We need a six-axis collaborative robot arm that carries a lit camera head around a workpiece. It goes in our catalogue for small shops, test labs and integrators who inspect mixed batches; plan on 400 a year. It has to carry 10 kg, camera head included, at 1,400 mm reach, over two shifts in rooms up to 40 °C. Two people must be able to lift it onto its stand, so keep it under 48 kg. Each joint should turn at least 140° either way, base and shoulder at 100°/s, the others at 150°/s. Repeatability ±0.1 mm. The arm itself must be IP54. People work beside it, so it has to satisfy ISO 10218-1, be guided by hand, stop when it bumps someone, and never drop when the power fails.

Some things are fixed. Our stands have a closed top with four M8 threads on a 170 mm circle and two 8 mm dowels. The tool face is ISO 9409-1-50-4-M6, with an eight-pole M8 socket beside it: 24 V at 1.5 A, two inputs, two outputs, one analogue each way. The control box is a separate project and gives 48 V, 30 A steady and 60 A peak. The camera is a 29 mm cube with a C mount, the ring light is 108 mm across with a 66 mm hole, and each has an 11 mm cable. Customers swap cameras, so they mustn't have to open the arm for that.

This sits in the upper middle of the market: buyers pay for accuracy and safety first, but they do compare prices. We're a machine shop that builds inspection equipment. Tooling money covers a few small, simple tools, nothing that only pays off over tens of thousands of parts. Two fitters build the arms at a bench, and they should be able to change a worn drive without scrapping the structure.

The designer's answer:

**What the shoulder has to hold**

The worst case is the arm level and fully stretched. The payload alone asks 10 × 9.81 × 1.4 = 137 N m of the shoulder. The links and the drives further out roughly double that; I estimate 280 N m in all, to be confirmed on the first arm. At the elbow the payload gives 98 N × 0.7 m = 69 N m, and about 120 N m with forearm and wrist. At the first wrist axis it gives about 15 N m. Every gram beyond the shoulder is paid for in shoulder torque, and that steers most choices below.

**Links that pass each other**

Shoulder, elbow and first wrist axis are parallel, with 700 mm and 586 mm between them, and the wrist steps sideways by 114 mm at each of its next two axes. Stretched, that makes 700 + 586 + 114 = 1,400 mm to the last axis.

With upper arm and forearm in one plane, the links would meet before the elbow has turned far enough. At 140° their centre lines are 40° apart, and links 115 and 89 mm thick would overlap within about 150 mm of the joint. So I set them side by side, 139 mm between axes. That leaves over 30 mm between the bare tubes and lets the elbow turn 160°. But a hand needs 100 mm and could be crushed there, or beside the foot, which the upper arm passes at about 30 mm, or where the wrist folds back, on itself or along the forearm, which its last cap passes at 114 − 44.5 − 52 = 17.5 mm. In these three places the controllers have to hold wrist, elbow, shoulder and base to a slow speed and to 140 N on a trapped hand, the force limit in ISO/TS 15066; the speed and torque settings that keep to it have to be measured. A wrist with three crossing axes would be easier to program, but needs three different housings. The offset wrist uses one T-shaped housing three times, 1,200 alike a year.

**Gears and motors**

A good planetary gearbox has about one arcminute of backlash, which is 0.4 mm at 1,400 mm. That rules it out. I take strain-wave gears with frameless motors around a hollow shaft, so that the internal leads run through the middle of each joint.

One joint size throughout would be simplest to stock. But the bought parts of a shoulder drive weigh 3.5 kg against 0.6 kg for a wrist drive. Three large ones at the wrist would add 8.6 kg and over 100 N m at the shoulder. Three sizes serve the six joints:

- Base and shoulder: size 32 gear, 120:1, 3.6 N m motor. At 75 % efficiency the motor gives 324 N m, but the gear's average limit sets the rating at 280 N m; the peak is 459 N m.
- Elbow: size 25, 100:1, 1.8 N m motor, rated 135 N m, peak 204 N m.
- Wrist: size 17, 100:1, 0.55 N m motor, rated 40 N m, peak 70 N m.

At 120°/s the shoulder motor runs at 20 × 120 = 2,400 rpm. With 0.17 N m per ampere that is 43 V of back voltage, just inside the 48 V supply.

Each joint has one crossed roller bearing. At the base the arm tries to tilt it with up to 460 N m. A steel disc clamps the inner ring with 40 kN, and at a contact radius of 46 mm the ring would lift only at 40 kN × 46 mm / 2 = 920 N m. The eight M5 screws that hold a shoulder housing to its drive carry about 9 kN each. At a friction of 0.15 they hold 10.8 kN, against 459 N m / 62.5 mm = 7.3 kN.

**Not dropping, not pushing**

Every motor shaft has a disc brake that springs close. Through the gears the brakes hold 480, 200 and 50 N m, against about 280, 120 and 20 N m of load. Two encoders per joint, one on the motor and one on the output, go to two controllers, either of which can remove torque and drop the brake. Contact is found from motor current and the difference between the encoders. Torque sensors would be more sensitive, but they cost length and money in six joints. One count of the 20 bit output encoder is 2π × 1,400 / 2²⁰ = 0.008 mm at the tool.

**Castings, and one tube**

The foot, housings, upper arm and elbow bend are hollow shapes with machined ends. Die casting would need large dies that 400 arms a year can't pay for, and milling from solid would turn most of the metal into chips. Sand casting in A356 over a core fits. The large and middle housings have 5 mm walls, the wrist's 4 mm, with 2 mm of stock on machined faces.

The upper arm tapers from 122 to 106 mm and widens to 115 mm at the elbow. Even if the full 459 N m reached its waist, a 106 mm tube with 5 mm walls would see 12 MPa. Stiffness matters more than strength here.

The forearm is straight and needs no flange of its own, so it is a 6061 tube, 89 mm across with a 3.25 mm wall. A casting with 5 mm walls would add half a kilogram over its 419 mm. At the elbow's peak torque the tube sees about 15 MPa across its screw holes. A cast bend carries one end, a turned spigot the other.

The foot has open pockets for its M8 bolts, because a closed stand can only be bolted from above. Across the diagonal, a 460 N m tilt pulls 460 / 0.17 = 2.7 kN in one bolt.

**The head beside the flange**

Placed in line with the tool face, the back of the head would start at that face. I put it 84 mm to the side, so that its 76 mm dome reaches 40 mm back beside the flange, with at least 84 − 38 − 38.5 = 7.5 mm of air to the flange's 77 mm body. A milled adapter and bracket carry it. The dome and the bell-shaped shroud are moulded in ABS: both are small, and their moulds are simple.

**Leads and seals**

Power and data run from the inlet to the tool flange in seven sections, through cable tubes of 22, 17 and 9.5 mm bore. An 11 mm camera cable can't pass the wrist. Both camera cables therefore run outside, in four strapped holders of printed nylon, and a customer can change them without opening a joint. Each 1 mm turning seam has a lip ring, turned from rubber tube, that points outward, and each cap has a silicone gasket squeezed by a fifth.

**Building and servicing**

Each joint is stacked up on the face that it drives, and its housing is then lowered over it. Base and shoulder are built up from the foot. The rest is built on the bench from the tool flange back: wrist, forearm, elbow, upper arm. The upper arm is then bonded and screwed onto its spigot at the shoulder, and the camera head goes on at the end. A groove along each drive reaches its flange screws one by one, so a worn drive comes off whole once its housing is lifted. The weak point is the upper arm: its elbow screws are reached only from inside with a long bit, and its foot is bonded, so replacing the arm itself is slow work.

**Check against the brief**

- 10 kg at 1,400 mm: the arm reaches and holds it, but without reserve. The shoulder's load equals its 280 N m rating, so two shifts of continuous work at full stretch are missed. Accelerating there uses the peak torque. The shoulder alone needs a size 40 gear in a larger, heavier housing, so that the motor sets the rating at 324 N m; whether that covers accelerating too has to be worked out. The base lifts nothing and keeps its size 32, since a wider housing there would cover the foot's bolts.
- Under 48 kg: to be weighed. The estimate is 43 kg with the head, and the shoulder's larger gear and housing have to fit in the 5 kg left.
- 140° each way: met by the joints alone, 160° at the elbow and 175° elsewhere. With the camera cables on it is missed, as they have slack only for the inspection's moves. They need longer, guided loops, to be tried over the full 140°. Below level, the stand's width also limits the shoulder. Are your stands narrow enough to let the upper arm pass?
- Speeds: met joint by joint, 120°/s and 180°/s. All six motors at full power want 2.9 kW and the supply gives 1.44 kW steady, so the controller has to share it out. Wrist, elbow, shoulder and base are slower in the three places where a hand could be crushed.
- ±0.1 mm: to be tested.
- IP54: to be tested. The camera head is open at its mouth and isn't covered.
- 40 °C: to be tested. Pads lead heat from the large boards into the metal behind them.
- No drop on power failure: met by brake torque; closing time to be tested. The brakes need a second 48 V rail of 1.1 A, still to be agreed with the control box project.
- ISO 10218-1 and stopping on contact: to be tested and assessed.
- Hand guiding: a button on the tool flange; its feel is to be tested. The ISO 10218-1 assessment must also settle whether a three-position enabling switch and an emergency stop have to join it.
- Stand, tool face, camera and light: met, if the stand's dowels lie opposite each other on the bolt circle, midway between bolts. Do yours? Tool socket: met in place and poles; its supply and signals are to be tested.
- Camera swap without opening the arm: met; only the camera head is opened.
- Drive change: met.
- Two fitters: not shown. At 400 a year they have about one fitter's day for each arm of over 800 pieces, so the build has to be timed on the first arms.
- Tooling: three small moulds, for the dome, the shroud and the grey ring over the upper arm's foot. Moulds for the three sizes of lip ring and for the cable holder would make seven, so the rings are turned and the holders printed, dearer apiece. With the six casting patterns and their core boxes it is still missed on number, and the larger shoulder housing adds a seventh pattern. Cost: not costed; parts, castings and bench hours have to be priced before release. Does the tooling money cover the patterns too?

**Three hand traps and a shoulder at its limit**

The shoulder's larger gear and housing and the guided cable loops aren't in the model below yet. Both hold up release, and so do the limits on force and speed until their settings are measured.

design.py (build123d, millimetres) builds the pieces and their assembly, and ends with product, the parts list, where each made piece names the folder of its shop programs. Its other words: bodies: what moves as one, the first standing still; joins: how the copies of a body hold; joints: a tree, each at 0 in the pose drawn; couples: gears, screws, belts and cables; cables: drawn only; order: each copy with the way it comes from, and how far; show: about six seconds of the product at work; stands: false if it is held, hung or bolted down; mounted: what a wall, door or bench holds; yearly: how many are made in a year; spec: the ratings, loads, sizes and flows of such a product; drives: what moves each axis; tools: tool points with their payload. Part 1 of 3:

FILE: design.py
"""Six-axis collaborative arm, 10 kg at 1,400 mm, with a lit camera head."""

import functools
import math
from dataclasses import dataclass

from build123d import *


# ---------------------------------------------------------------- axes and pose
SHOULDER_HEIGHT = 180
UPPER_ARM = 700
FOREARM = 586
ELBOW_OFFSET = 60  # from the J3 seam to the forearm's axis
FLANGE_REACH = 106  # from J5 to the tool face
J2_POSE, J3_POSE, J4_POSE, J5_POSE, J6_POSE = 28.5, 91.2, 6, -63, 157

# ---------------------------------------------------------------- fits and fasteners
SLIP = 0.04  # off a shaft that is pushed home by hand
PLAY = 0.15  # off a register that goes into a milled casting
PRESS = 0.04  # on the cable tube in its flange
RACE = 0.01  # tight on a bearing seat, k5 or N7; loose under a ring that floats, g5
BOND = 0.05  # off a bonded seat
FLAT_PLAY = 0.15  # off the motor shaft's driving flats; retaining compound fills it under the wave generator, and the brake's disc slides on it
DOWEL_PLAY = 0.1  # in a hole that goes over a stock dowel while a second dowel or a close register engages; the dowel is tight in the other piece
RELIEF = 0.3  # under the end of a spigot whose flange bears
LEAD_IN = 0.5
EDGE = 0.3
POINT = 140  # drill point
PITCH = {2: 0.4, 2.5: 0.45, 3: 0.5, 4: 0.7, 5: 0.8, 6: 1.0, 8: 1.25}
CLEAR = {2: 2.4, 2.5: 2.9, 3: 3.4, 4: 4.5, 5: 5.5, 6: 6.6, 8: 9}
HEAD = {2: 3.8, 2.5: 4.5, 3: 5.5, 4: 7, 5: 8.5, 6: 10, 8: 13}  # ISO 4762
KEY = {2: 1.5, 2.5: 2, 3: 2.5, 4: 3, 5: 4, 6: 5, 8: 6}
SUNK = 2.24  # ISO 10642 head over thread

# ---------------------------------------------------------------- what all joints share
SEAM = 1  # between a housing and the face that it turns on
SEAM_RING, SEAM_PRELOAD = (2.2, 3), 0.5  # the lip ring's seat: how far outside the register, how deep; how far the face bends its lip back
SHEET = 1  # the cap's gasket before it is squeezed
CAP_GAP, CAP_LAND = 0.8, 1  # the gasket's groove, and the rim outside it on which the cap stops
CAP_DISH, CAP_HOLLOW = 0.7, 1  # outside; inside
CAP_LIP, CAP_LIP_WALL = 2.3, 1.6
LUG_DEPTH = 12
STOCK = 2  # on cast faces that are machined
CORNER = 3  # cast inside corners
PILOT = 1.5
SEAL_WIDTH = 4
CLAMP_PLAY = 0.06  # of the clamp ring round the crossed roller bearing, which it must not pinch
CLAMP_SCREWS = 12  # in the clamp discs of shoulder and elbow
NUT_D, NUT_PITCH, NUT_PINS = 49, 0.75, (3, 42)  # the wrist's clamp disc is a ring nut M33 x 0.75; its holes for a pin spanner and their circle
O_RING, O_RING_GROOVE = 1, (1.3, 0.75)  # cord; width and depth of its groove
SHIM = 0.5  # behind the motor's rear bearing and the crossed roller bearing
NOSE = 4  # of the motor shaft, in front of the wave generator
TUBE_STOP = 2  # the land in the output flange on which the cable tube stops; it stands back from the leads
ENCODER_STEP, READ_GAP, RING_HUB, SET_SCREWS = 2, 0.5, 3, (3, 6)  # M2 in the output ring and the motor ring
READ_HEAD, READ_HEAD_WIDTH, READ_HEAD_SCREWS = 2.5, 16, 11
NEST, BRACKET, LEG_PITCH, PAD_CUTTER = 1, 1.5, 7, 10  # the bracket's groove for the read heads, its plate over them, screw and dowel beside a pad
SPACER, BOARD, BOARD_SCREW, LEAD_GRIP = 3, 1.6, 8, 2
GAP_PAD = (12, 18, 4)  # under the bridges of the two large boards
ZERO_MARK, ZERO_NOTCH = 3, 0.6  # diameter of the zero marks; how deep each housing's bites into its edge, opposite the branch
CORNERS = (45, 135, 225, 315)  # cap screws, the bracket's legs and the screws that close a drive
TIES = (15, 75, 105, 165, 195, 255, 285, 345)  # screws that hold a drive in its housing
SIDES = (90, 270)  # the sleeve's dowels and the rear plate's screws
CASE_DOWEL, ZERO_PIN = 180, 3  # angle of the clamp ring's dowel; the pin with which a joint's zero is set
BRAKE_SCREWS = (0, 120, 240)
MOTOR_LEAD = 180  # angle from the branch
THIN_LEADS = {"brake": (166, 150), "output encoder": (90, 61), "motor encoder": (270, 270)}  # angles at which each starts and reaches the board
THIN_LEAD, BEND = 1.4, 3.1  # diameter of these leads; radius of any lead's bends, in diameters


@dataclass(frozen=True)
class Plug:
    """A keyed plug for a side-entry socket."""

    wires: int
    pitch: float
    reach: float  # how far it stands out of its socket
    depth: float  # how far its contacts go into the socket
    height: float  # of its middle over the board
    plus_last: bool = False  # its plus pole lies on the other hand

    offsets = property(lambda p: [(k - (p.wires - 1) / 2) * p.pitch for k in range(p.wires)])
    poles = property(lambda p: p.offsets[::-1] if p.plus_last else p.offsets)  # plus, then return


XT60, MR60 = Plug(2, 7.2, 13, 12, 4.2, plus_last=True), Plug(3, 6.5, 13, 12, 4.2)  # 30 A steady and 60 A peak
XT30, MR30 = Plug(2, 5, 7, 8, 2.6), Plug(3, 3.5, 7, 8, 2.6)  # 15 A steady and 30 A peak
MICRO_FIT, MICRO_FIT_3 = Plug(2, 3, 7.7, 6.4, 2.4), Plug(3, 3, 7.7, 6.4, 2.4)  # Micro-Fit+, crimped, 13 A steady; with two poles it passes a 9 mm bore
GH = Plug(1, 0, 2.5, 2, 2.5)  # JST GH on a sheathed lead, 1 A a pole
LARGE_PIN, LARGE_PIN_BACK = 2.7, 16.35  # of the XT60 and MR60 sockets: hole, and how far behind the mouth
PEG, PEG_BACK = 3, 4.6  # the same for the peg of the Micro-Fit sockets
GRIP_SLIT = 1  # across a lead grip


@dataclass(frozen=True)
class Size:
    """One size of joint. Its z runs from the driven face to the cap, its x toward the branch."""

    name: str
    d: float  # barrel
    front: float  # from the driven face to the branch's axis
    rear: float  # from the branch's axis to the top of the cap
    branch: float  # from the barrel's axis to the branch's face
    branch_d: float
    blend: float
    cap: float
    cap_rim: float
    screw: float  # joint faces and circular spline
    small: float  # cap, encoder bracket and brake
    wall: float
    bore: float
    land: float
    bulkhead: float
    opening: float
    face: tuple  # register, its depth, screw circle, screws, screw length
    rim: float
    head_room: float  # over the flange's screws
    roller_type: str
    cross_roller: tuple  # bore, outside, width
    nip: float  # off the length of its seat, so that the clamp disc bears on the narrowest inner ring; at the wrist the thread runs out in it
    lip_seal: tuple  # shaft, outside
    ring: float
    stub: float  # of the output flange, from the bearing to the flexspline
    disc: float
    disc_screws: tuple  # thread, length, circle
    tie_circle: float
    tie_lengths: tuple  # through the housing, through the drive alone
    sleeve_dowel: float  # length
    gear: int
    ratio: int
    cup: tuple  # outside, length to the teeth
    boss: tuple  # outside, height, bore
    boss_screws: tuple  # thread, length, circle
    spline: tuple  # outside, width, screw circle, screws, screw length
    sleeve_d: float
    sleeve_wall: float
    stator: tuple  # outside, bore, stack
    bearing: tuple  # name, bore, outside, width
    shaft_seal: float
    circlip: tuple  # groove, thickness
    tube: tuple  # outside, bore
    tube_bearing: tuple  # name, bore, outside, width
    tube_seal: float
    plate: float
    rear_screws: tuple  # lengths: rear plate, encoder bracket
    bracket_dowel: tuple  # diameter, length
    brake: tuple  # outside, length, screw length
    rings: tuple  # output encoder, motor encoder
    board: tuple  # outside, centre hole
    way: float  # radius at which the leads rise beside the motor
    lead_way: float  # width of the motor lead's notches in sleeve and bulkhead
    leads: tuple  # a power wire, the data lead, a motor wire
    plugs: tuple  # power from the branch, power in the cable tube, motor
    feed: tuple  # where the branch's power lead comes up beside the board, its heading from there, and its straight run
    motor_run: float  # the same run for the motor's lead
    data_heading: float  # of the data lead from the cable tube
    gap_pads: tuple  # place and turn of each
    ratings: tuple  # motor N m, watts, brake N m, joint rated, joint peak, degrees a second
    grams: tuple  # gear set, stator, rotor, brake, crossed roller bearing

    length = property(lambda s: s.front + s.rear)
    inside = property(lambda s: s.d - 2 * s.wall)
    sink = property(lambda s: s.face[1])
    z_end = property(lambda s: s.length - s.cap - CAP_GAP)
    lug = property(lambda s: s.small + 0.9)
    cap_circle = property(lambda s: s.d - 2 * s.lug - 0.4)
    lug_bore = property(lambda s: s.cap_circle - 2 * s.lug + 1)
    post_circle = property(lambda s: (s.sleeve_d + s.stator[0]) / 2)
    brake_circle = property(lambda s: s.brake[0] - HEAD[s.small] - 2)
    shaft_d = property(lambda s: s.bearing[1])
    hub_flats = property(lambda s: s.shaft_d - 2.4)
    flats = property(lambda s: s.hub_flats - FLAT_PLAY)
    turns = property(lambda s: s.bearing[3] + 0.5)
    tail = property(lambda s: s.shaft_d - 3)
    tip = property(lambda s: s.tube[0] - 1)
    pad = property(lambda s: s.small + 0.5)
    z_rim = property(lambda s: s.rim - s.sink)
    z_ring = property(lambda s: s.z_rim + s.screw + s.head_room)
    z_roller = property(lambda s: s.z_ring + s.ring)
    z_disc = property(lambda s: s.z_roller + s.cross_roller[2])
    z_boss = property(lambda s: s.z_disc + s.stub)
    z_teeth = property(lambda s: s.z_boss + s.cup[1])
    z_nose = property(lambda s: s.z_teeth - NOSE)
    z_gear = property(lambda s: s.z_teeth + s.spline[1])
    z_case = property(lambda s: s.z_gear - PILOT)
    z_wall = property(lambda s: s.z_gear + s.screw + 0.5)
    z_seat = property(lambda s: s.z_wall + s.sleeve_wall)
    z_tie = property(lambda s: s.z_seat + s.bulkhead)
    z_closing = property(lambda s: s.z_seat - s.screw - 0.8)
    z_bearing = property(lambda s: s.z_wall + SEAL_WIDTH + 1)
    z_collar = property(lambda s: s.z_bearing + s.bearing[3])
    z_stack = property(lambda s: s.z_collar + 1.5)
    z_stack_end = property(lambda s: s.z_stack + s.stator[2])
    z_rear_bearing = property(lambda s: s.z_stack_end + 1)
    z_plate = property(lambda s: s.z_rear_bearing + s.bearing[3])
    z_brake = property(lambda s: s.z_plate + s.plate)
    z_encoder = property(lambda s: s.z_brake + s.brake[1] + 0.8)
    z_shaft_end = property(lambda s: s.z_encoder + RING_HUB)
    z_tip = property(lambda s: s.z_shaft_end + READ_GAP)
    z_track = property(lambda s: s.z_tip + ENCODER_STEP)
    z_bracket = property(lambda s: s.z_track + READ_GAP + READ_HEAD)
    z_table = property(lambda s: s.z_bracket + BRACKET)
    z_board = property(lambda s: s.z_table + s.pad)


SHOULDER = Size(
    "Shoulder", d=148, front=97, rear=86, branch=87, branch_d=147, blend=12, cap=4.2, cap_rim=9, screw=5, small=3,
    wall=5, bore=135, land=26, bulkhead=6, opening=60, face=(140, 6, 131, 14, 16), rim=7, head_room=1,
    roller_type="SX011818", cross_roller=(90, 115, 13), nip=0.15, lip_seal=(95, 105), ring=9, stub=5, disc=9, disc_screws=(4, 12, 82),
    tie_circle=125, tie_lengths=(80, 70), sleeve_dowel=20,
    gear=32, ratio=120, cup=(82, 27), boss=(61, 7, 30), boss_screws=(8, 20, 46), spline=(110, 14, 100, 12, 25),
    sleeve_d=114, sleeve_wall=4.5, stator=(100, 62, 25), bearing=("6808", 40, 52, 7), shaft_seal=47, circlip=(37, 1.75),
    tube=(25, 22), tube_bearing=("6705", 25, 32, 4), tube_seal=32, plate=7, rear_screws=(12, 40), bracket_dowel=(3, 12), brake=(94, 16, 18), rings=(44, 60),
    board=(118, 26), way=63.5, lead_way=20, leads=(3.8, 4.5, 2.9), plugs=(XT60, XT60, MR60), feed=(62, -10, 190, 5), motor_run=5, data_heading=270,
    gap_pads=((-15, 27, 0), (-15, -27, 0), (-35, -16.5, 90)),
    ratings=(3.6, 900, 4, 280, 459, 120), grams=(890, 1230, 295, 650, 400),
)
ELBOW = Size(
    "Elbow", d=118, front=79, rear=63, branch=68, branch_d=115, blend=8, cap=3.2, cap_rim=8, screw=4, small=3,
    wall=5, bore=107, land=20, bulkhead=6, opening=42, face=(110, 15, 102, 14, 16), rim=6, head_room=1,
    roller_type="SX011814", cross_roller=(70, 90, 10), nip=0.15, lip_seal=(75, 83), ring=7, stub=3.5, disc=6.5, disc_screws=(3, 10, 63.5),
    tie_circle=98.5, tie_lengths=(65, 55), sleeve_dowel=18,
    gear=25, ratio=100, cup=(63, 21), boss=(48, 5.5, 24), boss_screws=(6, 16, 36), spline=(85, 10, 75, 12, 16),
    sleeve_d=89, sleeve_wall=4, stator=(78, 54, 25), bearing=("6707", 35, 44, 5), shaft_seal=42, circlip=(32.3, 1.5),
    tube=(20, 17), tube_bearing=("6704", 20, 27, 4), tube_seal=26, plate=5.5, rear_screws=(10, 35), bracket_dowel=(3, 12), brake=(74, 13, 14), rings=(38, 54),
    board=(96, 22), way=50.8, lead_way=16, leads=(2.3, 3, 2.3), plugs=(XT60, XT30, MR30), feed=(49, -3.5, 212, 8), motor_run=4, data_heading=345,
    gap_pads=((-14, 27, 0), (-14, -27, 0), (-29.5, -14, 90)),
    ratings=(1.8, 560, 2, 135, 204, 180), grams=(420, 530, 220, 310, 150),
)
WRIST = Size(
    "Wrist", d=88, front=59, rear=52, branch=55, branch_d=87, blend=8, cap=3.2, cap_rim=7, screw=3, small=2.5,
    wall=4, bore=78, land=16, bulkhead=5, opening=36, face=(79, 7, 71.5, 12, 10), rim=3.5, head_room=0.5,
    roller_type="RB3510", cross_roller=(35, 60, 10), nip=1.2, lip_seal=(40, 47), ring=5, stub=3, disc=4.8, disc_screws=(),
    tie_circle=71.5, tie_lengths=(50, 40), sleeve_dowel=14,
    gear=17, ratio=100, cup=(44, 15), boss=(33, 3.5, 16), boss_screws=(4, 12, 25), spline=(60, 6.5, 54, 8, 12),
    sleeve_d=64, sleeve_wall=3, stator=(55, 37, 13), bearing=("6705", 25, 32, 4), shaft_seal=32, circlip=(22.9, 1.2),
    tube=(12, 9.5), tube_bearing=("6701", 12, 18, 4), tube_seal=18, plate=4.5, rear_screws=(8, 30), bracket_dowel=(2, 10), brake=(52, 10, 10), rings=(29, 44),
    board=(70, 16), way=37.3, lead_way=12, leads=(2.3, 3, 1.5), plugs=(XT30, MICRO_FIT, MICRO_FIT_3), feed=(37, -3, 200, 5), motor_run=4.4, data_heading=262,
    gap_pads=(),
    ratings=(0.55, 170, 0.5, 40, 70, 180), grams=(150, 168, 45, 115, 130),
)
SIZES = (SHOULDER, ELBOW, WRIST)

# ---------------------------------------------------------------- foot
FOOT_D, FOOT_SKIRT = 190, 14
FOOT_HEIGHT = SHOULDER_HEIGHT - SHOULDER.front
FOOT_ROOM, FOOT_ROOF, FOOT_OPENING, EARTH_STUD = (140, 116), 69, 86, -49.5
COVER_D, COVER, COVER_RECESS, COVER_CIRCLE, COVER_SCREWS = 156, 2, 6, 148, range(15, 360, 60)  # under the foot
FOOT_GASKET, FOOT_GASKET_SEAT = (139, 2), (154, 1.4)  # closed-cell foam: bore, thickness; the step in which it is squeezed
FOOT_BOLTS, FOOT_BOLT = 170, 8  # four M8 from above on a 170 circle, 8 mm dowels between them
BOLT_POCKET, BOLT_SEAT, BOLT_FACE = 16, 16, 15  # the cast pocket's width; height and diameter of the bolt's seat in it
INLET_HEIGHT, INLET_FACE, INLET_SEAT, INLET_THREAD, INLET_PITCH = 32, 83, 30, 20, 1.5  # M20 x 1.5 receptacle

# ---------------------------------------------------------------- upper arm, from the J2 axis
ARM_TOP = UPPER_ARM - ELBOW.branch
ARM_FLANGE, ARM_FOOT, ARM_COLLAR = 90, 96, 121  # the spigot's flange ends; the arm stands on the spigot's collar, of this diameter
ARM_SPIGOT = (108, 90, 40)  # bonded into the arm: outside, bore, length
ARM_SIDE_SCREWS, ARM_SIDE_Z = (6, 16, 10), 106  # countersunk, under the grey ring: thread, length, count; their height
ARM_PIN = (3, 12)  # clocks the arm on the spigot
ARM_ROWS = ((122, 110), (106, 556), (ELBOW.branch_d, ARM_TOP))  # diameter, height
ARM_WALL = 5
ARM_FACE = (64, 3, 76, 14, 20)  # register, its depth, screw circle, screws, screw length; driven from inside with a long holding bit
ARM_PLATE, ARM_OPENING = 10, 52
ARM_SCREW_LENGTH = ARM_FACE[4]  # through the spigot's flange; driven before the arm goes on
PADS = ((221, 62), (481, 80))  # middle, length
PAD_WIDTH, PAD_HEIGHT, PAD_HOLE_PITCH = 18, 1.2, 15
PAD_BOSS = (40, 10, 2)  # cast inside the wall, behind each pad's threads: length, width, height
GREY_RING_KNEE, GREY_RING_TOP, GREY_RING_WALL = 101, 118, 3
GREY_RING_STRETCH = 0.022  # of skirt and lip, whose insides are drawn unstretched

# ---------------------------------------------------------------- elbow and forearm, from the J3 axis
FOREARM_D = 89
FOREARM_BORE = 82.5
TUBE_START, TUBE_END = 112, FOREARM - WRIST.branch
SPIGOT_D = 83
SPIGOT_LENGTHS, SPIGOT_BORES = (26, 36), (68, 60)  # elbow, wrist
FLUTE = 8  # in the wrist spigot, over each screw
TUBE_SCREWS = (123, 506)  # six countersunk M4 under each strap
TUBE_SCREW_ANGLES = range(0, 360, 60)
ELBOW_WALL, ELBOW_PLATE, ELBOW_OPENING = 4.5, 11, 50
ZERO_MARK_Z = -2.5  # of the dimple at the J3 seam
ELBOW_ROWS = (  # across the bend: x and z on its inside, x and z on its outside, half width
    (59, 0, -59, 0, 59),
    (59, -3, -59, -17, 59),
    (60, -7, -54, -46, 58.5),
    (63, -10, -35, -80, 56),
    (70, -12.5, 6, -103, 52),
    (86, -14.5, 58, -107, 47.5),
    (100, -15.3, 91, -105, 45.3),
    (TUBE_START, -15.5, TUBE_START, -104.5, FOREARM_D / 2),
)

# ---------------------------------------------------------------- tool flange and camera head, from the J5 axis
TOOL_RING, TOOL_COLLAR, TOOL_BODY = (86, 68), (80, 73), (77, 99)  # diameter, where it ends
ISO_REGISTER, ISO_RECESS, ISO_CIRCLE, ISO_SCREW = 63, 31.5, 50, 6  # ISO 9409-1-50-4-M6
TOOL_ROOM, TOOL_FLOOR = 62, 92
TOOL_BOARD, TOOL_BOARD_FLATS, TOOL_BOARD_CIRCLE = 58, 42, 48
TOOL_BOARD_SCREWS = (40, 220)
TOOL_BOARD_Z = TOOL_FLOOR - SPACER
PORT_Z, PORT_FACE, PORT_SEAT, PORT_INSIDE = 84.5, 36.5, 15, 23
BUTTON_ANGLE, BUTTON_THREAD, SOCKET_THREAD = -74, 12, 10  # the M8 socket lies opposite the button
ADAPTER_D, ADAPTER_Z = 69, (101, 116)
PLATE_X, PLATE_Z, PLATE_SCREWS = (35, 40), (100, 115), 27
PLATE_HOLES = (15, 7)  # from the middle, apart
HEAD_OFFSET, HEAD_ARM = 84, 20
DECK_D, DECK_ROOM, DECK_Z, DECK_FLOOR, DECK_HOLE = 70.6, 58, 104, 110, 36
DRIVER_WAY = 5  # slots through which the cross plate's screws are reached
DOME_D, DOME_CENTRE, DOME_END, SHELL = 76, 103.5, 116, 2.5
DOME_SCREWS, DOME_SCREW_Z = (21, 99, 261), 108
DOME_WINDOW_Z = DECK_Z - EDGE
DOME_INLET, DOME_INLET_D = (130, 48), 25  # round the head, up the dome
BELL_ROWS = ((68.6, PLATE_Z[1]), (69, 133), (119, 206), (118, 240.5))  # diameter, place; the neck has draft
BELL_CIRCLE, BELL_SCREWS, BELL_OPENING, BELL_FLOOR = 50, (0, 120, 240), 39, 3
BELL_GATE, GATE_WELL = (0, -BELL_CIRCLE / 2), (8, 0.8)  # the gate lies in a well of this diameter and depth, clear of the deck
THIRDS = (60, 180, 300)
CAMERA, CAMERA_SCREWS, CAMERA_NOSE = 29, 24, (28, 12)  # body; the square of four M2 in its front; the nose that carries the mount
C_MOUNT, C_MOUNT_PITCH, LENS = 25.4, 0.794, (30, 36)  # C mount, 1 inch x 32; a stock lens from its shoulder on
HEAD_SOCKET, CAMERA_SOCKET, LIGHT_SOCKET = (12, 8), (12, 15), (80, 240)  # M12 sockets on the backs of camera and light: size; circle and angle of each
CAMERA_POST, POST_STUD, CAMERA_PLATE = 60, 8, (58, 28.4, 2)  # the camera stands forward in the bell, with room behind it for its plug
LIGHT, LIGHT_Z, LIGHT_CIRCLE, DIFFUSER = (108, 66, 12), 208, 98, 2

# ---------------------------------------------------------------- outside cables
ARM_STRAPS, ARM_HOLDERS, FOREARM_HOLDERS = (185, 531), 45, 134  # heights, angles round the links
STRAP_WIDTH, STRAP_THICKNESS, STRAP_HEAD = 4.8, 1.4, (8, 6)
HOLDER_FOOT = (28, 30, 14)  # wide, long, high
HOLDER_VEE, HOLDER_SLOT, HOLDER_WEBS = 12, 3.5, 11  # slope of the saddle, middle of the strap's slot, between the webs under the eye
HOLDER_EYE, HOLDER_BORE, HOLDER_RING, HOLDER_WIDTH, HOLDER_GAP = 32, 21.6, 30, 14, 9  # the eye squeezes the two cables
EYE_TIE, EYE_TIE_HEAD, EYE_TIE_BRIDGE = (2.5, 1), (4.5, 3.5), 14.6  # the tie that shuts the eye: its band, its head, and its straight run through the webs
CAMERA_CABLE = 11
MOULD_DRAFT = 1  # on the dome's skirt


# ================================================================ sketches and holes
def around(d, angles):
    return [(d / 2 * math.cos(math.radians(a)), d / 2 * math.sin(math.radians(a))) for a in angles]


def evenly(count):
    """Angles of a screw circle that leaves 0 free for a dowel."""
    return [(k + 0.5) * 360 / count for k in range(count)]


def outline(corners):
    """Radius and z round a half section, from corners given as diameter, z and a chamfer."""
    points, out = [Vector(c[0] / 2, c[1]) for c in corners], []
    for k, (corner, p) in enumerate(zip(corners, points)):
        sides = (points[k - 1], points[(k + 1) % len(points)])
        out += [p + (q - p).normalized() * corner[2] for q in sides] if len(corner) > 2 else [p]
    return [(p.X, p.Y) for p in out]


def section(corners, rounded=(), radius=CORNER):
    """The sketch of a half section; the corners numbered in rounded get a radius."""
    with BuildSketch(Plane.XZ) as half:
        with BuildLine():
            Polyline(outline(corners), close=True)
        make_face()
        spots = [Vector(corners[k][0] / 2, corners[k][1]) for k in rounded]
        if spots:
            fillet([v for v in half.vertices() if any((Vector(v) - p).length < 1e-6 for p in spots)], radius)
    return half.sketch


def band(inside, outside, z0, z1, edge=0):
    return [(d, z, edge) if edge else (d, z) for d, z in ((inside, z0), (outside, z0), (outside, z1), (inside, z1))]


def turned(corners):
    with BuildPart() as piece:
        revolve(section(corners), Axis.Z)
    return piece.part


def top(z):
    return Plane.XY.offset(z)


def under(z):
    """A face that looks down; its x is the piece's."""
    return Plane((0, 0, z), x_dir=(1, 0, 0), z_dir=(0, 0, -1))


def side(angle, radius, z, x=0):
    """A face that looks outward from an upright axis; its x is the piece's z."""
    way = Vector(*around(2, [angle])[0])
    return Plane(way * radius + Vector(x, 0, z), x_dir=(0, 0, 1), z_dir=way)


@dataclass
class Holes:
    """Like holes in one face: drilled, tapped, reamed, or flat at the bottom."""

    name: str
    on: Plane
    at: list
    d: float
    depth: float
    kind: str = "drill"
    sink: float = 0
    pitch: float = 0
    past: float = 1  # how far the drill goes beyond the reamer

    lead = property(lambda h: h.pitch or PITCH[h.d])
    drill = property(lambda h: round(h.d - (h.lead if h.kind == "tap" else 0.2 * (h.kind == "ream")), 2))
    drilled = property(lambda h: h.depth + (2 * h.lead if h.kind == "tap" else h.past * (h.kind == "ream")))
    tip = property(lambda h: h.drilled + (h.kind != "flat") * h.drill / 2 / math.tan(math.radians(POINT / 2)))
    places = property(lambda h: [h.on.location * Pos(*p) for p in h.at])


def tapped(name, on, at, d, depth, pitch=0):
    return Holes(name, on, at, d, depth, "tap", pitch=pitch)


def tapped_through(name, on, at, d, thickness, pitch=0):
    return tapped(name, on, at, d, thickness + 2.2 * (pitch or PITCH[d]), pitch)


def cleared(name, on, at, screw, thickness, sunk=False):
    return Holes(name, on, at, CLEAR[screw], thickness + 0.5, sink=round(SUNK * screw, 2) * sunk)


def drill(*patterns):
    """Cuts the holes out of the piece that is being built."""
    for h in patterns:
        mouth = [(h.sink, 1), (h.sink, 0), (h.d, (h.d - h.sink) / 2)] if h.sink else [(h.d, 0)]
        floor = [(h.drill, -h.depth), (h.drill, -h.drilled)] if h.drilled > h.depth else []
        tool = turned([(0, mouth[0][1]), *mouth, (h.d, -h.depth), *floor, (0, -h.tip)])
        with Locations(*h.places):
            add(tool, mode=Mode.SUBTRACT)


def face_floor(face):
    """How deep the screws start: in the register's floor, or on the face round it."""
    return face[1] if face[2] < face[0] else 0


def face_holes(on, face, screw, depth, past=1):
    """The threads and the dowel hole of a joint face."""
    floor = on.offset(-face_floor(face))
    return [
        tapped("joint face threads", floor, around(face[2], evenly(face[3])), screw, depth),
        Holes("dowel hole", floor, around(face[2], [0]), screw, screw + 2, "ream", past=past),
    ]


def flange_holes(on, face, screw, thickness):
    """The holes of a flange that sits in a joint face."""
    return [
        cleared("flange screw holes", on, around(face[2], evenly(face[3])), screw, thickness),
        Holes("dowel hole", on, around(face[2], [0]), screw, thickness + 1, "ream"),
    ]


def face_recess(face):
    return [(0, 3), (face[0] + 2 * LEAD_IN, 3), (face[0] + 2 * LEAD_IN, 0), (face[0], -LEAD_IN), (face[0], -face[1]), (0, -face[1])]


def thread_depth(s):
    return s.face[4] - s.rim + 2 * PITCH[s.screw] + 1


# ================================================================ housing and cap
def branch_plane(s):
    return side(0, s.branch, s.front)


def branch_face(s):
    """Register, screw and thread depth on the branch: the elbow's takes the upper arm, the others a flange of their own size."""
    face, screw = (ARM_FACE, SHOULDER.screw) if s is ELBOW else (s.face, s.screw)
    return face, screw, s.branch - face_floor(face) - s.inside / 2 + 2.2 * PITCH[screw] + CORNER * (s is not ELBOW) / 2


@functools.cache
def housing_tee(s):
    """Barrel and branch, blended, before their ends are faced."""
    with BuildPart() as tee:
        revolve(section(band(0, s.d, -s.blend, s.length + s.blend)), Axis.Z)
        with BuildSketch(side(0, 0, s.front)):
            Circle(s.branch_d / 2)
        extrude(amount=s.branch + s.blend)
        fillet([e for e in tee.edges() if e.geom_type not in (GeomType.LINE, GeomType.CIRCLE)], s.blend)
    return tee.part


@functools.cache
def housing_core(s, prints=STOCK + 1):
    # The room inside as cast: two chambers, the bulkhead between them, the branch's pocket and the cap's lugs
    land, neck = s.bore - 2 * STOCK, s.sleeve_d + PILOT - 2 * STOCK
    z0, z1, roof = s.z_seat - 1.6, s.z_tie + 1.6, s.inside / 2 + 0.5
    chambers = [(0, -prints), (land, -prints), (land, s.land), (s.inside, s.land + 5), (s.inside, z0), (neck, z0), (neck, z1), (s.inside, z1), (s.inside, s.z_end + prints), (0, s.z_end + prints)]
    with BuildPart() as pocket:
        add(side(0, 0, s.front).location * revolve(section(band(0, s.branch_d - 2 * s.wall - 1, 0, roof), [2]), Axis.Z, mode=Mode.PRIVATE))
        with Locations((0, 0, (z0 + z1) / 2)):
            Box(2 * s.d, 2 * s.d, z1 - z0, mode=Mode.SUBTRACT)
    with BuildPart() as core:
        revolve(section(chambers, [4, 7]), Axis.Z)
        add(pocket.part)
        with BuildSketch(side(0, roof - 1, s.front)):
            Circle(s.opening / 2)
        extrude(amount=s.branch + prints - roof + 1)
        with BuildSketch(top(s.z_end - LUG_DEPTH)):
            with PolarLocations(s.cap_circle / 2 + s.lug, len(CORNERS), CORNERS[0]):
                SlotCenterToCenter(2 * s.lug, 2 * s.lug + 1)
        extrude(amount=LUG_DEPTH + STOCK + 2, mode=Mode.SUBTRACT)
    return core.part


def housing_mouth(s):
    """Diameter and depth of the room for the flange's screw heads, where they stand higher than the seam ring's seat."""
    return (s.face[0] + 1, s.z_ring) if s.z_ring > seam_seat(s)[1] else None


def seam_seat(s):
    """Diameter and floor of the seam ring's seat."""
    return s.face[0] + 2 * SEAM_RING[0], SEAM + SEAM_RING[1]


def bulkhead_notch(s):
    """The middle of the notch through which the motor's lead passes while the housing is lowered."""
    return around(s.bore - s.lead_way - 2 * EDGE, [MOTOR_LEAD])[0]


def housing_holes(s):
    ties, seat = around(s.tie_circle, TIES), under(s.z_seat)
    return {
        "front": [Holes("zero mark", under(SEAM), around(s.d + ZERO_MARK - 2 * ZERO_NOTCH, [180]), ZERO_MARK, ZERO_MARK, "flat")],
        "bulkhead": [
            cleared("tie screw holes", seat, [(x, -y) for x, y in ties], s.screw, s.bulkhead + 1),
            Holes("sleeve dowel holes", seat, around(s.tie_circle, SIDES), s.screw + DOWEL_PLAY, s.bulkhead + 3, "ream"),
            Holes("zero pin hole", seat, around(s.face[2], [0]), ZERO_PIN, s.bulkhead + 3, "ream"),
        ],
        "rear": [
            Holes("tie screw seats", top(s.z_tie + 5), ties, round(2.3 * s.screw), 5, "flat"),
            tapped("cap threads", top(s.z_end), around(s.cap_circle, CORNERS), s.small, 7.5),
        ],
        "branch": face_holes(branch_plane(s), *branch_face(s)),
    }


def make_housing(s):
    (seat, floor), mouth = seam_seat(s), housing_mouth(s)
    steps = [(seat + 2 * LEAD_IN, SEAM), (seat, SEAM + LEAD_IN), (seat, floor), *([(mouth[0], floor), mouth, (s.bore, mouth[1], LEAD_IN)] if mouth else [(s.bore, floor, LEAD_IN)])]
    with BuildPart() as housing:
        add(housing_tee(s))
        with Locations((s.branch, 0, SEAM)):
            Box(2 * s.d, 2 * s.d, s.z_end - SEAM, align=(Align.MAX, Align.CENTER, Align.MIN), mode=Mode.INTERSECT)
        add(housing_core(s), mode=Mode.SUBTRACT)
        revolve(section([(0, SEAM), *steps, (s.bore, s.z_seat), (s.sleeve_d + PILOT, s.z_seat), (s.sleeve_d + PILOT, s.z_tie + STOCK), (0, s.z_tie + STOCK)]), Axis.Z, mode=Mode.SUBTRACT)
        revolve(section(band(0, s.lug_bore, s.z_end - CAP_LIP, s.z_end)), Axis.Z, mode=Mode.SUBTRACT)
        with BuildSketch(top(s.z_seat)):
            SlotCenterPoint(Vector(bulkhead_notch(s)) / 2, bulkhead_notch(s), s.lead_way)
        extrude(amount=s.bulkhead + STOCK, mode=Mode.SUBTRACT)
        with Locations(branch_plane(s)):
            add(turned(face_recess(branch_face(s)[0])), mode=Mode.SUBTRACT)
        for patterns in housing_holes(s).values():
            drill(*patterns)
    return housing.part


def gasket_groove(s):
    return s.lug_bore - 0.2, s.d - 2 * CAP_LAND


def cap_section(s):
    z0, lip, dish = s.length - s.cap, gasket_groove(s)[0], s.d - 2 * s.cap_rim
    return [
        (0, z0 + CAP_HOLLOW), (lip - 2 * CAP_LIP_WALL, z0 + CAP_HOLLOW), (lip - 2 * CAP_LIP_WALL, z0 - CAP_LIP), (lip, z0 - CAP_LIP, LEAD_IN), (lip, s.z_end),
        (s.d, s.z_end, EDGE), (s.d, s.length, LEAD_IN), (dish + 2 * CAP_DISH, s.length), (dish, s.length - CAP_DISH), (0, s.length - CAP_DISH),
    ]


def cap_holes(s):
    return [cleared("cap screw holes", top(s.length), around(s.cap_circle, CORNERS), s.small, s.cap, sunk=True)]


def make_cap(s):
    with BuildPart() as cap:
        revolve(section(cap_section(s)), Axis.Z)
        revolve(section(band(*gasket_groove(s), s.z_end, s.z_end + CAP_GAP)), Axis.Z, mode=Mode.SUBTRACT)
        drill(*cap_holes(s))
    return cap.part


def make_cap_gasket(s):
    with BuildPart() as gasket:
        with BuildSketch():
            Circle(gasket_groove(s)[1] / 2 - 0.1)
            Circle(s.lug_bore / 2, mode=Mode.SUBTRACT)
            with Locations(*around(s.cap_circle, CORNERS)):
                Circle(CLEAR[s.small] / 2, mode=Mode.SUBTRACT)
        extrude(amount=SHEET)
    return gasket.part


def seam_ring_section(s):
    """A lip 0.85 thick that points outward, so that spray presses it shut. It runs greased on the driven face, and is drawn relaxed."""
    (seat, floor), bore, z_tip = seam_seat(s), s.face[0] + 2 * LEAD_IN, -SEAM_PRELOAD
    neck, z_heel, z_knee = bore + 1.8, floor - 1.2, floor - 2
    return [(bore, floor), (seat - BOND, floor), (seat - BOND, z_heel), (neck, z_heel), (neck, z_knee + 0.2), (bore + 5, z_tip + 0.5), (bore + 3.6, z_tip), (bore, z_knee)]


def make_seam_ring(s):
    with BuildPart() as ring:
        revolve(section(seam_ring_section(s)), Axis.Z)
    return ring.part


# ================================================================ the drive's made pieces
def output_flange_section(s):
    """The flexspline is screwed straight onto its stub, and the clamp disc holds nothing but the bearing."""
    register, web, seat, pilot = s.face[0] - PLAY, s.face[2] - HEAD[s.screw] - 2, s.cross_roller[0] + RACE, s.boss[2] - SLIP
    z_top, z_nip, z_stop, tube, land = s.z_boss + s.boss[1] - 0.5, s.z_disc - s.nip, s.z_roller - TUBE_STOP, s.tube[0] - RACE - PRESS, s.tube[1] + 1
    stub, edge = (disc_bore(s) - PLAY, EDGE) if s.disc_screws else (s.boss[0], LEAD_IN)
    return [
        (s.tube[0], -s.sink, EDGE), (register, -s.sink, LEAD_IN), (register, s.z_rim, EDGE), (web, s.z_rim), (web, s.z_ring - 1, EDGE),
        (s.lip_seal[0], s.z_ring - 1), (s.lip_seal[0], s.z_roller, LEAD_IN), (seat, s.z_roller), (seat, z_nip, LEAD_IN), (stub, z_nip), (stub, s.z_boss, edge),
        (pilot, s.z_boss), (pilot, z_top, EDGE), (tube, z_top, EDGE), (tube, s.z_roller), (land, s.z_roller), (land, z_stop), (s.tube[0], z_stop),
    ]


def disc_bore(s):
    return s.boss[0] + 1


def disc_circle(s):
    return around(s.disc_screws[2], evenly(CLAMP_SCREWS)) if s.disc_screws else []


def disc_seat(s):
    """Where the heads of the clamp disc's screws bear."""
    return s.z_disc + s.disc - s.disc_screws[0] - EDGE


def nut_thread(s):
    """Of the wrist's clamp disc: diameter, from, to."""
    return s.boss[0], s.z_disc, s.z_boss - 0.2


def boss_circle(s):
    return around(s.boss_screws[2], evenly(8))


def output_flange_holes(s):
    # A pin from the cap end, through the bulkhead, down the screw way and into this hole, holds the joint at a known angle
    zero = Holes("zero pin hole", under(-s.sink), around(s.face[2], [360 / s.face[3]]), ZERO_PIN, s.rim + 1, "ream")
    thread, length, _ = s.boss_screws
    rear = [tapped("flexspline threads", top(s.z_boss), boss_circle(s), thread, length - s.boss[1] + 2 * PITCH[thread])]
    if s.disc_screws:
        (thread, length, _), z = s.disc_screws, s.z_disc - s.nip
        rear.append(tapped("clamp disc threads", top(z), disc_circle(s), thread, math.ceil(z - disc_seat(s) + length + 2 * PITCH[thread])))
    return {"front": flange_holes(under(-s.sink), s.face, s.screw, s.rim) + [zero], "rear": rear}


def make_output_flange(s):
    with BuildPart() as flange:
        revolve(section(output_flange_section(s)), Axis.Z)
        for patterns in output_flange_holes(s).values():
            drill(*patterns)
    return flange.part


def cable_tube_section(s):
    """Pressed into the output flange; the inner seal and the tube's bearing run on it, and the output encoder's ring stops on its shoulder."""
    bore, outside, tip = s.tube[1], s.tube[0] - RACE, s.tip - RACE
    return [(bore, s.z_roller, EDGE), (outside, s.z_roller, EDGE), (outside, s.z_tip, 0.2), (tip, s.z_tip), (tip, s.z_bracket, 0.2), (bore, s.z_bracket, 0.2)]


def make_cable_tube(s):
    with BuildPart() as tube:
        revolve(section(cable_tube_section(s)), Axis.Z)
    return tube.part


def tie_circle(s):
    return around(s.tie_circle, sorted(TIES + CORNERS))


def screw_way(s):
    """Width and floor of the groove along a drive: brought over each flange screw in turn, it lets the drive come off in one piece."""
    return math.ceil(HEAD[s.screw] / 2 + 0.2) * 2, (s.face[2] - HEAD[s.screw] - 0.5) / 2


def cut_screw_way(s):
    width, floor = screw_way(s)
    with Locations((floor, 0, -s.sink)):
        Box(s.d, width, s.length, align=(Align.MIN, Align.CENTER, Align.MIN), mode=Mode.SUBTRACT)


def clamp_ring_section(s):
    """It lands on the gear case. Tie and closing screws take 7.8, 3.6 and 1.7 N m at shoulder, elbow and wrist, for 9, 5.5 and 3 kN each."""
    outside, race, z_seal, z_top = s.bore - PLAY, s.cross_roller[1] + CLAMP_PLAY, s.z_roller - SEAL_WIDTH - 0.2, s.z_roller + PILOT
    return [
        (s.lip_seal[0] + 1.5, s.z_ring), (outside, s.z_ring, EDGE), (outside, z_top, EDGE), (race, z_top, EDGE), (race, s.z_roller),
        (s.lip_seal[1], s.z_roller, EDGE), (s.lip_seal[1], z_seal), (s.lip_seal[0] + 1.5, z_seal),
    ]


def clamp_ring_holes(s):
    face = top(s.z_roller + PILOT)
    return [
        tapped_through("tie screw threads", face, tie_circle(s), s.screw, s.ring + PILOT),
        Holes("dowel hole", face, around(s.tie_circle, [CASE_DOWEL]), s.screw, s.ring + PILOT + 1, "ream"),
    ]


def make_clamp_ring(s):
    with BuildPart() as ring:
        revolve(section(clamp_ring_section(s)), Axis.Z)
        cut_screw_way(s)
        drill(*clamp_ring_holes(s))
    return ring.part


def race_shoulders(d, outside):
    """Where a bearing's inner ring ends and its outer ring begins."""
    return round(d + 0.36 * (outside - d), 1), round(outside - 0.36 * (outside - d), 1)


def clamp_disc_section(s):
    """It presses the inner ring with 40 kN at the shoulder (screws at 2.5 N m), 24 kN at the elbow (1.2 N m) and 12 kN at the wrist (nut at 70 N m, with thread locker).
    The ring would lift at 920, 430 and 115 N m of tilt."""
    rim, z_top = race_shoulders(*s.cross_roller[:2])[0], s.z_disc + s.disc
    if s.disc_screws:
        return band(disc_bore(s), rim, s.z_disc, z_top, EDGE)
    thread, z0, z1 = nut_thread(s)
    return [(thread, z0), (rim, z0), (rim, z0 + LEAD_IN), (NUT_D, z0 + LEAD_IN, EDGE), (NUT_D, z_top, EDGE), (disc_bore(s), z_top, EDGE), (disc_bore(s), z1), (thread, z1)]


def clamp_disc_holes(s):
    face = top(s.z_disc + s.disc)
    if not s.disc_screws:
        return [Holes("spanner holes", face, around(NUT_PINS[1], CORNERS), NUT_PINS[0], s.disc - 1.8, "flat")]
    thread = s.disc_screws[0]
    return [cleared("screw holes", face, disc_circle(s), thread, s.disc), Holes("screw seats", face, disc_circle(s), HEAD[thread] + 0.5, thread + EDGE, "flat")]


def make_clamp_disc(s):
    with BuildPart() as disc:
        revolve(section(clamp_disc_section(s)), Axis.Z)
        drill(*clamp_disc_holes(s))
    return disc.part


def gear_case_section(s):
    """An O-ring in each end face keeps the grease in: one round the crossed roller bearing, one round the circular spline."""
    outside, race, spline, z0, z_shim = s.bore - PLAY, s.cross_roller[1], s.spline[0], s.z_roller + PILOT, s.z_disc + SHIM
    shoulder, z_web, (wide, deep) = roller_shim_sizes(s)[0], s.z_teeth - 3.6 * s.screw, O_RING_GROOVE
    return [
        (race, z0 + deep, EDGE), (race + 2 * wide, z0 + deep), (race + 2 * wide, z0), (outside, z0, EDGE), (outside, s.z_case, LEAD_IN),
        (spline + 2 * wide, s.z_case), (spline + 2 * wide, s.z_case - deep), (spline, s.z_case - deep, EDGE), (spline, s.z_teeth),
        (s.cup[0] + 4, s.z_teeth), (s.cup[0] + 4, z_web), (shoulder, z_web), (shoulder, z_shim), (race, z_shim),
    ]


def spline_circle(s):
    return around(s.spline[2], evenly(s.spline[3]))


def gear_case_holes(s):
    return [
        cleared("tie screw holes", top(s.z_case), tie_circle(s), s.screw, s.z_case - s.z_roller - PILOT),
        tapped("circular spline threads", top(s.z_teeth), spline_circle(s), s.screw, s.spline[4] - s.spline[1] + 2 * PITCH[s.screw]),
        Holes("sleeve dowel holes", top(s.z_case), around(s.tie_circle, SIDES), s.screw + DOWEL_PLAY, s.screw + 1, "ream"),
        Holes("clamp ring dowel hole", under(s.z_roller + PILOT), around(s.tie_circle, [CASE_DOWEL]), s.screw, dowel_length(s.screw) / 2 + 1, "ream"),
    ]


def make_gear_case(s):
    with BuildPart() as case:
        revolve(section(gear_case_section(s)), Axis.Z)
        cut_screw_way(s)
        drill(*gear_case_holes(s))
    return case.part


def motor_sleeve_section(s):
    _, d, outside, _ = s.bearing
    shoulder, z_top = min(race_shoulders(d, outside)[1], s.shaft_seal - 1.5), s.z_plate + PILOT
    return [
        (s.spline[0], s.z_case, EDGE), (s.bore - 1, s.z_case, EDGE), (s.bore - 1, s.z_seat, LEAD_IN), (s.sleeve_d, s.z_seat), (s.sleeve_d, z_top, EDGE),
        (s.stator[0], z_top, EDGE), (s.stator[0], s.z_stack), (s.stator[0] - 3, s.z_stack), (s.stator[0] - 3, s.z_collar), (outside - RACE, s.z_collar, EDGE),
        (outside - RACE, s.z_bearing), (shoulder, s.z_bearing), (shoulder, s.z_wall + SEAL_WIDTH), (s.shaft_seal, s.z_wall + SEAL_WIDTH),
        (s.shaft_seal, s.z_wall, EDGE), (s.spline[0], s.z_wall),
    ]


def winding_room(s):
    """The groove for the stator's end turns: inside, outside, floor."""
    return s.bearing[2] + 5, s.stator[0] - 3, s.z_stack - s.turns - 0.8


def lead_notch(s):
    """The notch for the motor's lead: width, floor."""
    return s.lead_way, s.z_stack_end - 0.5


def beside(s, corners, way):
    """Places on the encoder bracket's legs, to one side of their pads."""
    return around(s.post_circle, [a + way * math.degrees(2 * LEG_PITCH / s.post_circle) for a in corners])


def bracket_screws(s):
    return beside(s, CORNERS, 1)


def bracket_dowels(s):
    return beside(s, CORNERS[::2], -1)


def motor_sleeve_holes(s):
    front, rear, flange, dowel = under(s.z_case), top(s.z_plate + PILOT), s.z_seat - s.z_case, s.bracket_dowel[0]
    return {
        "front": [cleared("tie screw holes", front, tie_circle(s), s.screw, flange), Holes("dowel holes", front, around(s.tie_circle, SIDES), s.screw, flange + 1, "ream")],
        "rear": [
            tapped("plate and bracket threads", rear, around(s.post_circle, SIDES) + bracket_screws(s), s.small, 3 * s.small),
            Holes("bracket dowel holes", rear, bracket_dowels(s), dowel, 5, "ream"),
        ],
    }


def make_motor_sleeve(s):
    inside, outside, floor = winding_room(s)
    (width, notch), seat = lead_notch(s), screw_way(s)[0]
    with BuildPart() as sleeve:
        revolve(section(motor_sleeve_section(s)), Axis.Z)
        revolve(section(band(inside, outside, floor, s.z_collar)), Axis.Z, mode=Mode.SUBTRACT)
        with BuildSketch(top(notch)):
            with PolarLocations(s.post_circle / 2, 1, MOTOR_LEAD):
                Rectangle(16, width)
        extrude(amount=s.length, mode=Mode.SUBTRACT)
        with BuildSketch(top(s.z_closing)):
            with PolarLocations((s.tie_circle + seat) / 2, len(CORNERS), CORNERS[0]):
                SlotCenterToCenter(seat, seat)
        extrude(amount=s.z_seat - s.z_closing, mode=Mode.SUBTRACT)
        cut_screw_way(s)
        for patterns in motor_sleeve_holes(s).values():
            drill(*patterns)
    return sleeve.part


def motor_shaft_section(s):
    """Its nose holds the inner seal, and its tail the cable tube's bearing."""
    d, (_, _, race, width), z_seal = s.shaft_d, s.tube_bearing, s.z_nose + SEAL_WIDTH
    nose, journal, seat, tail, bore = d - 1 - RACE, d + RACE, d + 2 - BOND, s.tail - RACE, race - 2.5
    return [
        (s.tube_seal, s.z_nose, EDGE), (nose, s.z_nose, LEAD_IN), (nose, s.z_gear + 1), (journal, s.z_gear + 1, EDGE), (journal, s.z_collar),
        (d + 3.2, s.z_collar), (d + 3.2, s.z_stack), (seat, s.z_stack), (seat, s.z_rear_bearing, EDGE), (journal, s.z_rear_bearing),
        (journal, s.z_plate + 1, EDGE), (d - 1, s.z_plate + 1), (d - 1, s.z_encoder, EDGE), (tail, s.z_encoder), (tail, s.z_shaft_end, EDGE),
        (race - RACE, s.z_shaft_end, EDGE), (race - RACE, s.z_shaft_end - width), (bore, s.z_shaft_end - width), (bore, z_seal), (s.tube_seal, z_seal),
    ]


def circlip_groove(s):
    """DIN 471: diameter, from, to."""
    return s.circlip[0], s.z_teeth - s.circlip[1] - 0.1, s.z_teeth


def shaft_flats(s):
    """From and to: under the wave generator, and under the brake's disc."""
    return (s.z_nose, s.z_gear + 1), (s.z_brake, s.z_encoder)


def make_motor_shaft(s):
    with BuildPart() as shaft:
        revolve(section(motor_shaft_section(s)), Axis.Z)
        groove, *ends = circlip_groove(s)
        revolve(section(band(groove, s.shaft_d, *ends)), Axis.Z, mode=Mode.SUBTRACT)
        for z0, z1 in shaft_flats(s):
            with BuildSketch(top(z0)):
                with GridLocations(0, s.flats + 4, 1, 2):
                    Rectangle(s.shaft_d, 4)
            extrude(amount=z1 - z0, mode=Mode.SUBTRACT)
    return shaft.part


def rear_plate_section(s):
    _, d, outside, _ = s.bearing
    pilot = s.stator[0] - SLIP
    return [
        (outside, s.z_rear_bearing, EDGE), (outside + 5, s.z_rear_bearing, EDGE), (outside + 5, s.z_plate), (pilot, s.z_plate, EDGE), (pilot, s.z_plate + PILOT),
        (s.sleeve_d, s.z_plate + PILOT, EDGE), (s.sleeve_d, s.z_brake, EDGE), (d + 2, s.z_brake, EDGE), (d + 2, s.z_plate + SHIM), (outside, s.z_plate + SHIM),
    ]

def rear_plate_holes(s):
    return [
        cleared("screw holes", top(s.z_brake), around(s.post_circle, SIDES) + bracket_screws(s), s.small, s.plate - PILOT),
        Holes("dowel holes", top(s.z_brake), bracket_dowels(s), s.bracket_dowel[0] + DOWEL_PLAY, s.plate - PILOT + 1, "ream"),
        tapped_through("brake threads", top(s.z_brake), around(s.brake_circle, BRAKE_SCREWS), s.small, s.plate),
    ]


def make_rear_plate(s):
    with BuildPart() as plate:
        revolve(section(rear_plate_section(s)), Axis.Z)
        drill(*rear_plate_holes(s))
    return plate.part


def head_screws(s):
    """Two screws for each read head."""
    return [(x, y * (s.rings[1] / 2 + 4)) for y in (1, -1) for x in (-READ_HEAD_SCREWS / 2, READ_HEAD_SCREWS / 2)]


def encoder_bracket_section(s):
    """A cup over the brake, with a rim for the board."""
    legs, hole, rim, z0 = s.stator[0], s.tube[0] + 8, s.sleeve_d - 4 * s.small - 1, s.z_bracket - NEST
    return [(legs, s.z_brake, EDGE), (s.sleeve_d, s.z_brake, EDGE), (s.sleeve_d, s.z_board, EDGE), (rim, s.z_board, EDGE), (rim, s.z_table), (hole, s.z_table, EDGE), (hole, z0, EDGE), (legs, z0)]


def bracket_window(s):
    """Width of the cross that is cut from the cup and leaves four legs."""
    return 2 * math.floor(min(bracket_screws(s)[0]) - 1.2 * s.small)


def rim_gaps(s):
    """From and to, in degrees: where the cutter's middle runs along the rim and leaves four pads."""
    turn = math.degrees((2 * s.small + 0.5 + PAD_CUTTER) / s.post_circle)
    return [(a + turn, a + 90 - turn) for a in CORNERS]


def encoder_bracket_holes(s):
    feet = under(s.z_brake)
    return {
        "front": [
            cleared("screw holes", feet, [(x, -y) for x, y in bracket_screws(s)], s.small, s.z_table - s.z_brake),
            Holes("dowel holes", feet, [(x, -y) for x, y in bracket_dowels(s)], s.bracket_dowel[0] + DOWEL_PLAY, 5, "ream"),
        ],
        "rear": [
            cleared("read head screw holes", top(s.z_table), head_screws(s), 2, BRACKET),
            tapped("board threads", top(s.z_board), around(s.post_circle, CORNERS), s.small, BOARD_SCREW - 0.5),
        ],
    }


def make_encoder_bracket(s):
    """Dowelled and screwed to the motor sleeve, so that the read heads keep their place when the board comes off."""
    with BuildPart() as bracket:
        revolve(section(encoder_bracket_section(s)), Axis.Z)
        with BuildSketch(top(s.z_bracket - NEST)):
            for turn in (0, 90):
                Rectangle(s.d, bracket_window(s), rotation=turn)
        extrude(amount=-s.length, mode=Mode.SUBTRACT)
        with BuildSketch(top(s.z_bracket)):
            Rectangle(READ_HEAD_WIDTH, s.d)
        extrude(amount=-NEST, mode=Mode.SUBTRACT)
        with BuildSketch(top(s.z_table)):
            for start, end in rim_gaps(s):
                with BuildLine(mode=Mode.PRIVATE):
                    middle = CenterArc((0, 0), s.post_circle / 2, start, end - start)
                SlotArc(middle, PAD_CUTTER)
        extrude(amount=s.pad, mode=Mode.SUBTRACT)
        for patterns in encoder_bracket_holes(s).values():
            drill(*patterns)
    return bracket.part


@dataclass
class Socket:
    """Where a lead comes up past a board; from there it bends over, along its heading, into its plug."""

    plug: Plug
    d: float  # of each wire
    x: float
    y: float
    heading: float
    run: float = 0  # straight, behind the plug: it comes right out with room for its wires before the housing's wall

    frame = property(lambda k: Pos(k.x, k.y) * Rot(0, 0, k.heading))
    mouth = property(lambda k: BEND * k.d + k.run + k.plug.reach)


def apart(s, kind):
    """How far a lead lies off the middle of a cable tube, toward +y."""
    return round(s.tube[1] / 7 + 0.3, 1) * (1 if kind == "power" else -1)


def sockets(s):
    """The sockets of a drive board. The elbow's branch leads come from the shoulder."""
    source = SHOULDER if s is ELBOW else s
    return {
        "branch power": Socket(s.plugs[0], source.leads[0], *s.feed), "branch data": Socket(GH, source.leads[1], s.feed[0], 8, 180),
        "tube power": Socket(s.plugs[1], s.leads[0], 0, apart(s, "power"), 90), "tube data": Socket(GH, s.leads[1], 0, apart(s, "data"), s.data_heading),
        "motor": Socket(s.plugs[2], s.leads[2], *around(2 * s.way, [MOTOR_LEAD])[0], MOTOR_LEAD + 180, s.motor_run),
        **{name: Socket(GH, THIN_LEAD, *around(s.board[0] + 4, [angle])[0], angle + 180) for name, (_, angle) in THIN_LEADS.items()},
    }


def lead_grip_radius(s):
    return s.tube[0] / 2 + 7.5


def make_lead_grip(s):
    """Its slots hold the wires where they leave the cable tube, so that their twist doesn't reach the plugs.
    A ready-made lead goes in and out plug first through the slit, power before data, and each wire is pressed through a neck into its slot."""
    with BuildPart() as grip:
        with BuildSketch():
            Circle(lead_grip_radius(s))
            SlotOverall(s.tube[0] + 6, GRIP_SLIT, mode=Mode.SUBTRACT)
            for socket in (sockets(s)["tube power"], sockets(s)["tube data"]):
                for aside in socket.plug.offsets:
                    wire = socket.frame * Pos(0, aside)
                    with Locations(wire * Pos(socket.d / 2, 0)):
                        SlotCenterToCenter(socket.d, socket.d - 0.3, mode=Mode.SUBTRACT)
                    with Locations((wire.position.X, wire.position.Y / 2)):
                        Rectangle(socket.d / 2, abs(wire.position.Y), mode=Mode.SUBTRACT)
        extrude(amount=LEAD_GRIP)
    return grip.part


def board_notch(s):
    """The notch for the bus leads on the branch's side: width, floor."""
    return (28, s.way - 6.3) if s is WRIST else (34, s.way - 11)


def socket_holes(s):
    """The pins of the large sockets and the pegs of the small ones: place and diameter."""
    for socket in sockets(s).values():
        if socket.plug in (XT60, MR60):
            yield from ((socket.frame * Pos(socket.mouth + LARGE_PIN_BACK, aside), LARGE_PIN) for aside in socket.plug.offsets)
        if socket.plug in (MICRO_FIT, MICRO_FIT_3):
            yield socket.frame * Pos(socket.mouth + PEG_BACK, 0), PEG


def make_drive_board(s):
    width, floor = board_notch(s)
    with BuildPart() as board:
        with BuildSketch():
            Circle(s.board[0] / 2)
            Circle(s.board[1] / 2, mode=Mode.SUBTRACT)
            with Locations((floor + 15, 0)):
                RectangleRounded(30, width, 1, mode=Mode.SUBTRACT)
            with Locations(*around(s.post_circle, CORNERS)):
                Circle((s.small + 0.2) / 2, mode=Mode.SUBTRACT)
            for at, d in socket_holes(s):
                with Locations(at.position):
                    Circle(d / 2, mode=Mode.SUBTRACT)
        extrude(amount=BOARD)
    return board.part


# ================================================================ the drive's bought pieces, their teeth, rollers and windings left plain
def make_inner_ring(d, outside, width):
    rim, w = race_shoulders(d, outside)[0], width / 5
    groove = [(rim, width / 2 - w), (rim - w, width / 2), (rim, width / 2 + w)]
    return turned([(d, 0, EDGE), (rim, 0), *groove, (rim, width), (d, width, EDGE)])


def make_outer_ring(d, outside, width):
    """The outer ring with its rollers or balls and its shields."""
    (rim, shoulder), w = race_shoulders(d, outside), width / 5
    gap = rim + 0.1
    rollers = [(gap, width / 2 + w), (gap - w, width / 2), (gap, width / 2 - w)]
    return turned([(gap, EDGE), (shoulder, EDGE), (shoulder, 0), (outside, 0, EDGE), (outside, width, EDGE), (shoulder, width), (shoulder, width - EDGE), (gap, width - EDGE), *rollers])


def make_seal(shaft, outside):
    heel = outside - 2
    return turned([(shaft + 1, 0), (outside, 0, EDGE), (outside, SEAL_WIDTH, EDGE), (heel, SEAL_WIDTH), (heel, 1.2), (shaft + 2.4, 1.2), (shaft + 1.6, 3.2), (shaft - 0.3, 2.6)])


def make_flexspline(s):
    z1, inside = s.z_boss + s.boss[1], s.cup[0] - 1.2
    with BuildPart() as cup:
        revolve(section([(s.boss[2], s.z_boss, LEAD_IN), (s.boss[0], s.z_boss), (s.boss[0], z1 - 0.6), (s.cup[0], z1 - 0.6, EDGE), (s.cup[0], s.z_gear), (inside, s.z_gear), (inside, z1), (s.boss[2], z1)]), Axis.Z)
        drill(cleared("boss holes", top(z1), boss_circle(s), s.boss_screws[0], s.boss[1]))
    return cup.part


def make_circular_spline(s):
    with BuildPart() as ring:
        revolve(section(band(s.cup[0] + 0.1, s.spline[0] - 0.02, s.z_teeth, s.z_gear, EDGE)), Axis.Z)
        drill(cleared("ring holes", top(s.z_gear), spline_circle(s), s.screw, s.spline[1]))
    return ring.part


def flatted_bore(s, d):
    with BuildSketch() as bore:
        Circle(d / 2)
        Rectangle(d + 1, s.hub_flats, mode=Mode.INTERSECT)
    return bore.sketch


def make_wave_generator(s):
    """Centred on the shaft's nose, driven by its flats, and bedded in a retaining compound of medium strength, so that it has no backlash and can be pulled off."""
    outside, hub, z0, z1 = s.cup[0] - 1.3, s.shaft_d + 4, s.z_teeth, s.z_gear
    race = round(0.76 * outside)
    with BuildPart() as cam:
        revolve(section([(0, z0), (hub, z0), (hub, z0 + 1), (race, z0 + 1), (race, z0), (outside, z0, EDGE), (outside, z1, EDGE), (race, z1), (race, z1 - 1), (hub, z1 - 1), (hub, z1 + 1), (0, z1 + 1)]), Axis.Z)
        extrude(flatted_bore(s, s.shaft_d - 1), amount=s.length, mode=Mode.SUBTRACT)
    return cam.part


def make_stator(s):
    outside, bore, _ = s.stator
    z0, z1, coil, eye = s.z_stack, s.z_stack_end, outside - 5, bore + 2
    return turned([
        (bore, z0), (eye, z0), (eye, z0 - s.turns, 1.5), (coil, z0 - s.turns, 1.5), (coil, z0), (outside - BOND, z0, EDGE),
        (outside - BOND, z1, EDGE), (coil, z1), (coil, z1 + s.turns - 0.5, 1.5), (eye, z1 + s.turns - 0.5, 1.5), (eye, z1), (bore, z1),
    ])


def make_rotor(s):
    return turned(band(s.shaft_d + 2, s.stator[1] - 1, s.z_stack, s.z_stack_end, EDGE))


def make_circlip(s):
    groove, thickness = s.circlip
    with BuildPart() as clip:
        revolve(section(band(groove, groove + 7, s.z_teeth - thickness, s.z_teeth)), Axis.Z, 340)
    return clip.part


def shim_sizes(s):
    _, d, outside, _ = s.bearing
    return math.floor(race_shoulders(d, outside)[1]), outside - 0.5


def make_shim(s):
    """Chosen so that the shaft has 0.02 of end float between the sleeve's shoulder and the rear plate."""
    return turned(band(*shim_sizes(s), s.z_plate, s.z_plate + SHIM))


def roller_shim_sizes(s):
    return math.ceil(race_shoulders(*s.cross_roller[:2])[1]), s.cross_roller[1] - 0.5


def make_roller_shim(s):
    """Chosen in steps of 0.01, so that the outer ring is nipped by 0.02 to 0.03 when the clamp ring has landed."""
    return turned(band(*roller_shim_sizes(s), s.z_disc, s.z_disc + SHIM))


def make_o_ring(bore):
    with BuildPart() as ring:
        Torus((bore + O_RING) / 2, O_RING / 2)
    return ring.part


def make_gap_pad():
    with BuildPart() as pad:
        with BuildSketch():
            Rectangle(*GAP_PAD[:2])
        extrude(amount=GAP_PAD[2])
    return pad.part


def make_cable_bush(s):
    """Lines the output flange up to the cable tube, so that the leads don't chafe."""
    z_stop = s.z_roller - TUBE_STOP
    return turned([(s.tube[1], -s.sink, 0.6), (s.tube[0] - BOND, -s.sink), (s.tube[0] - BOND, z_stop, EDGE), (s.tube[1], z_stop)])


def brake_seat(s):
    return s.z_brake + s.brake[1] - s.small - 1
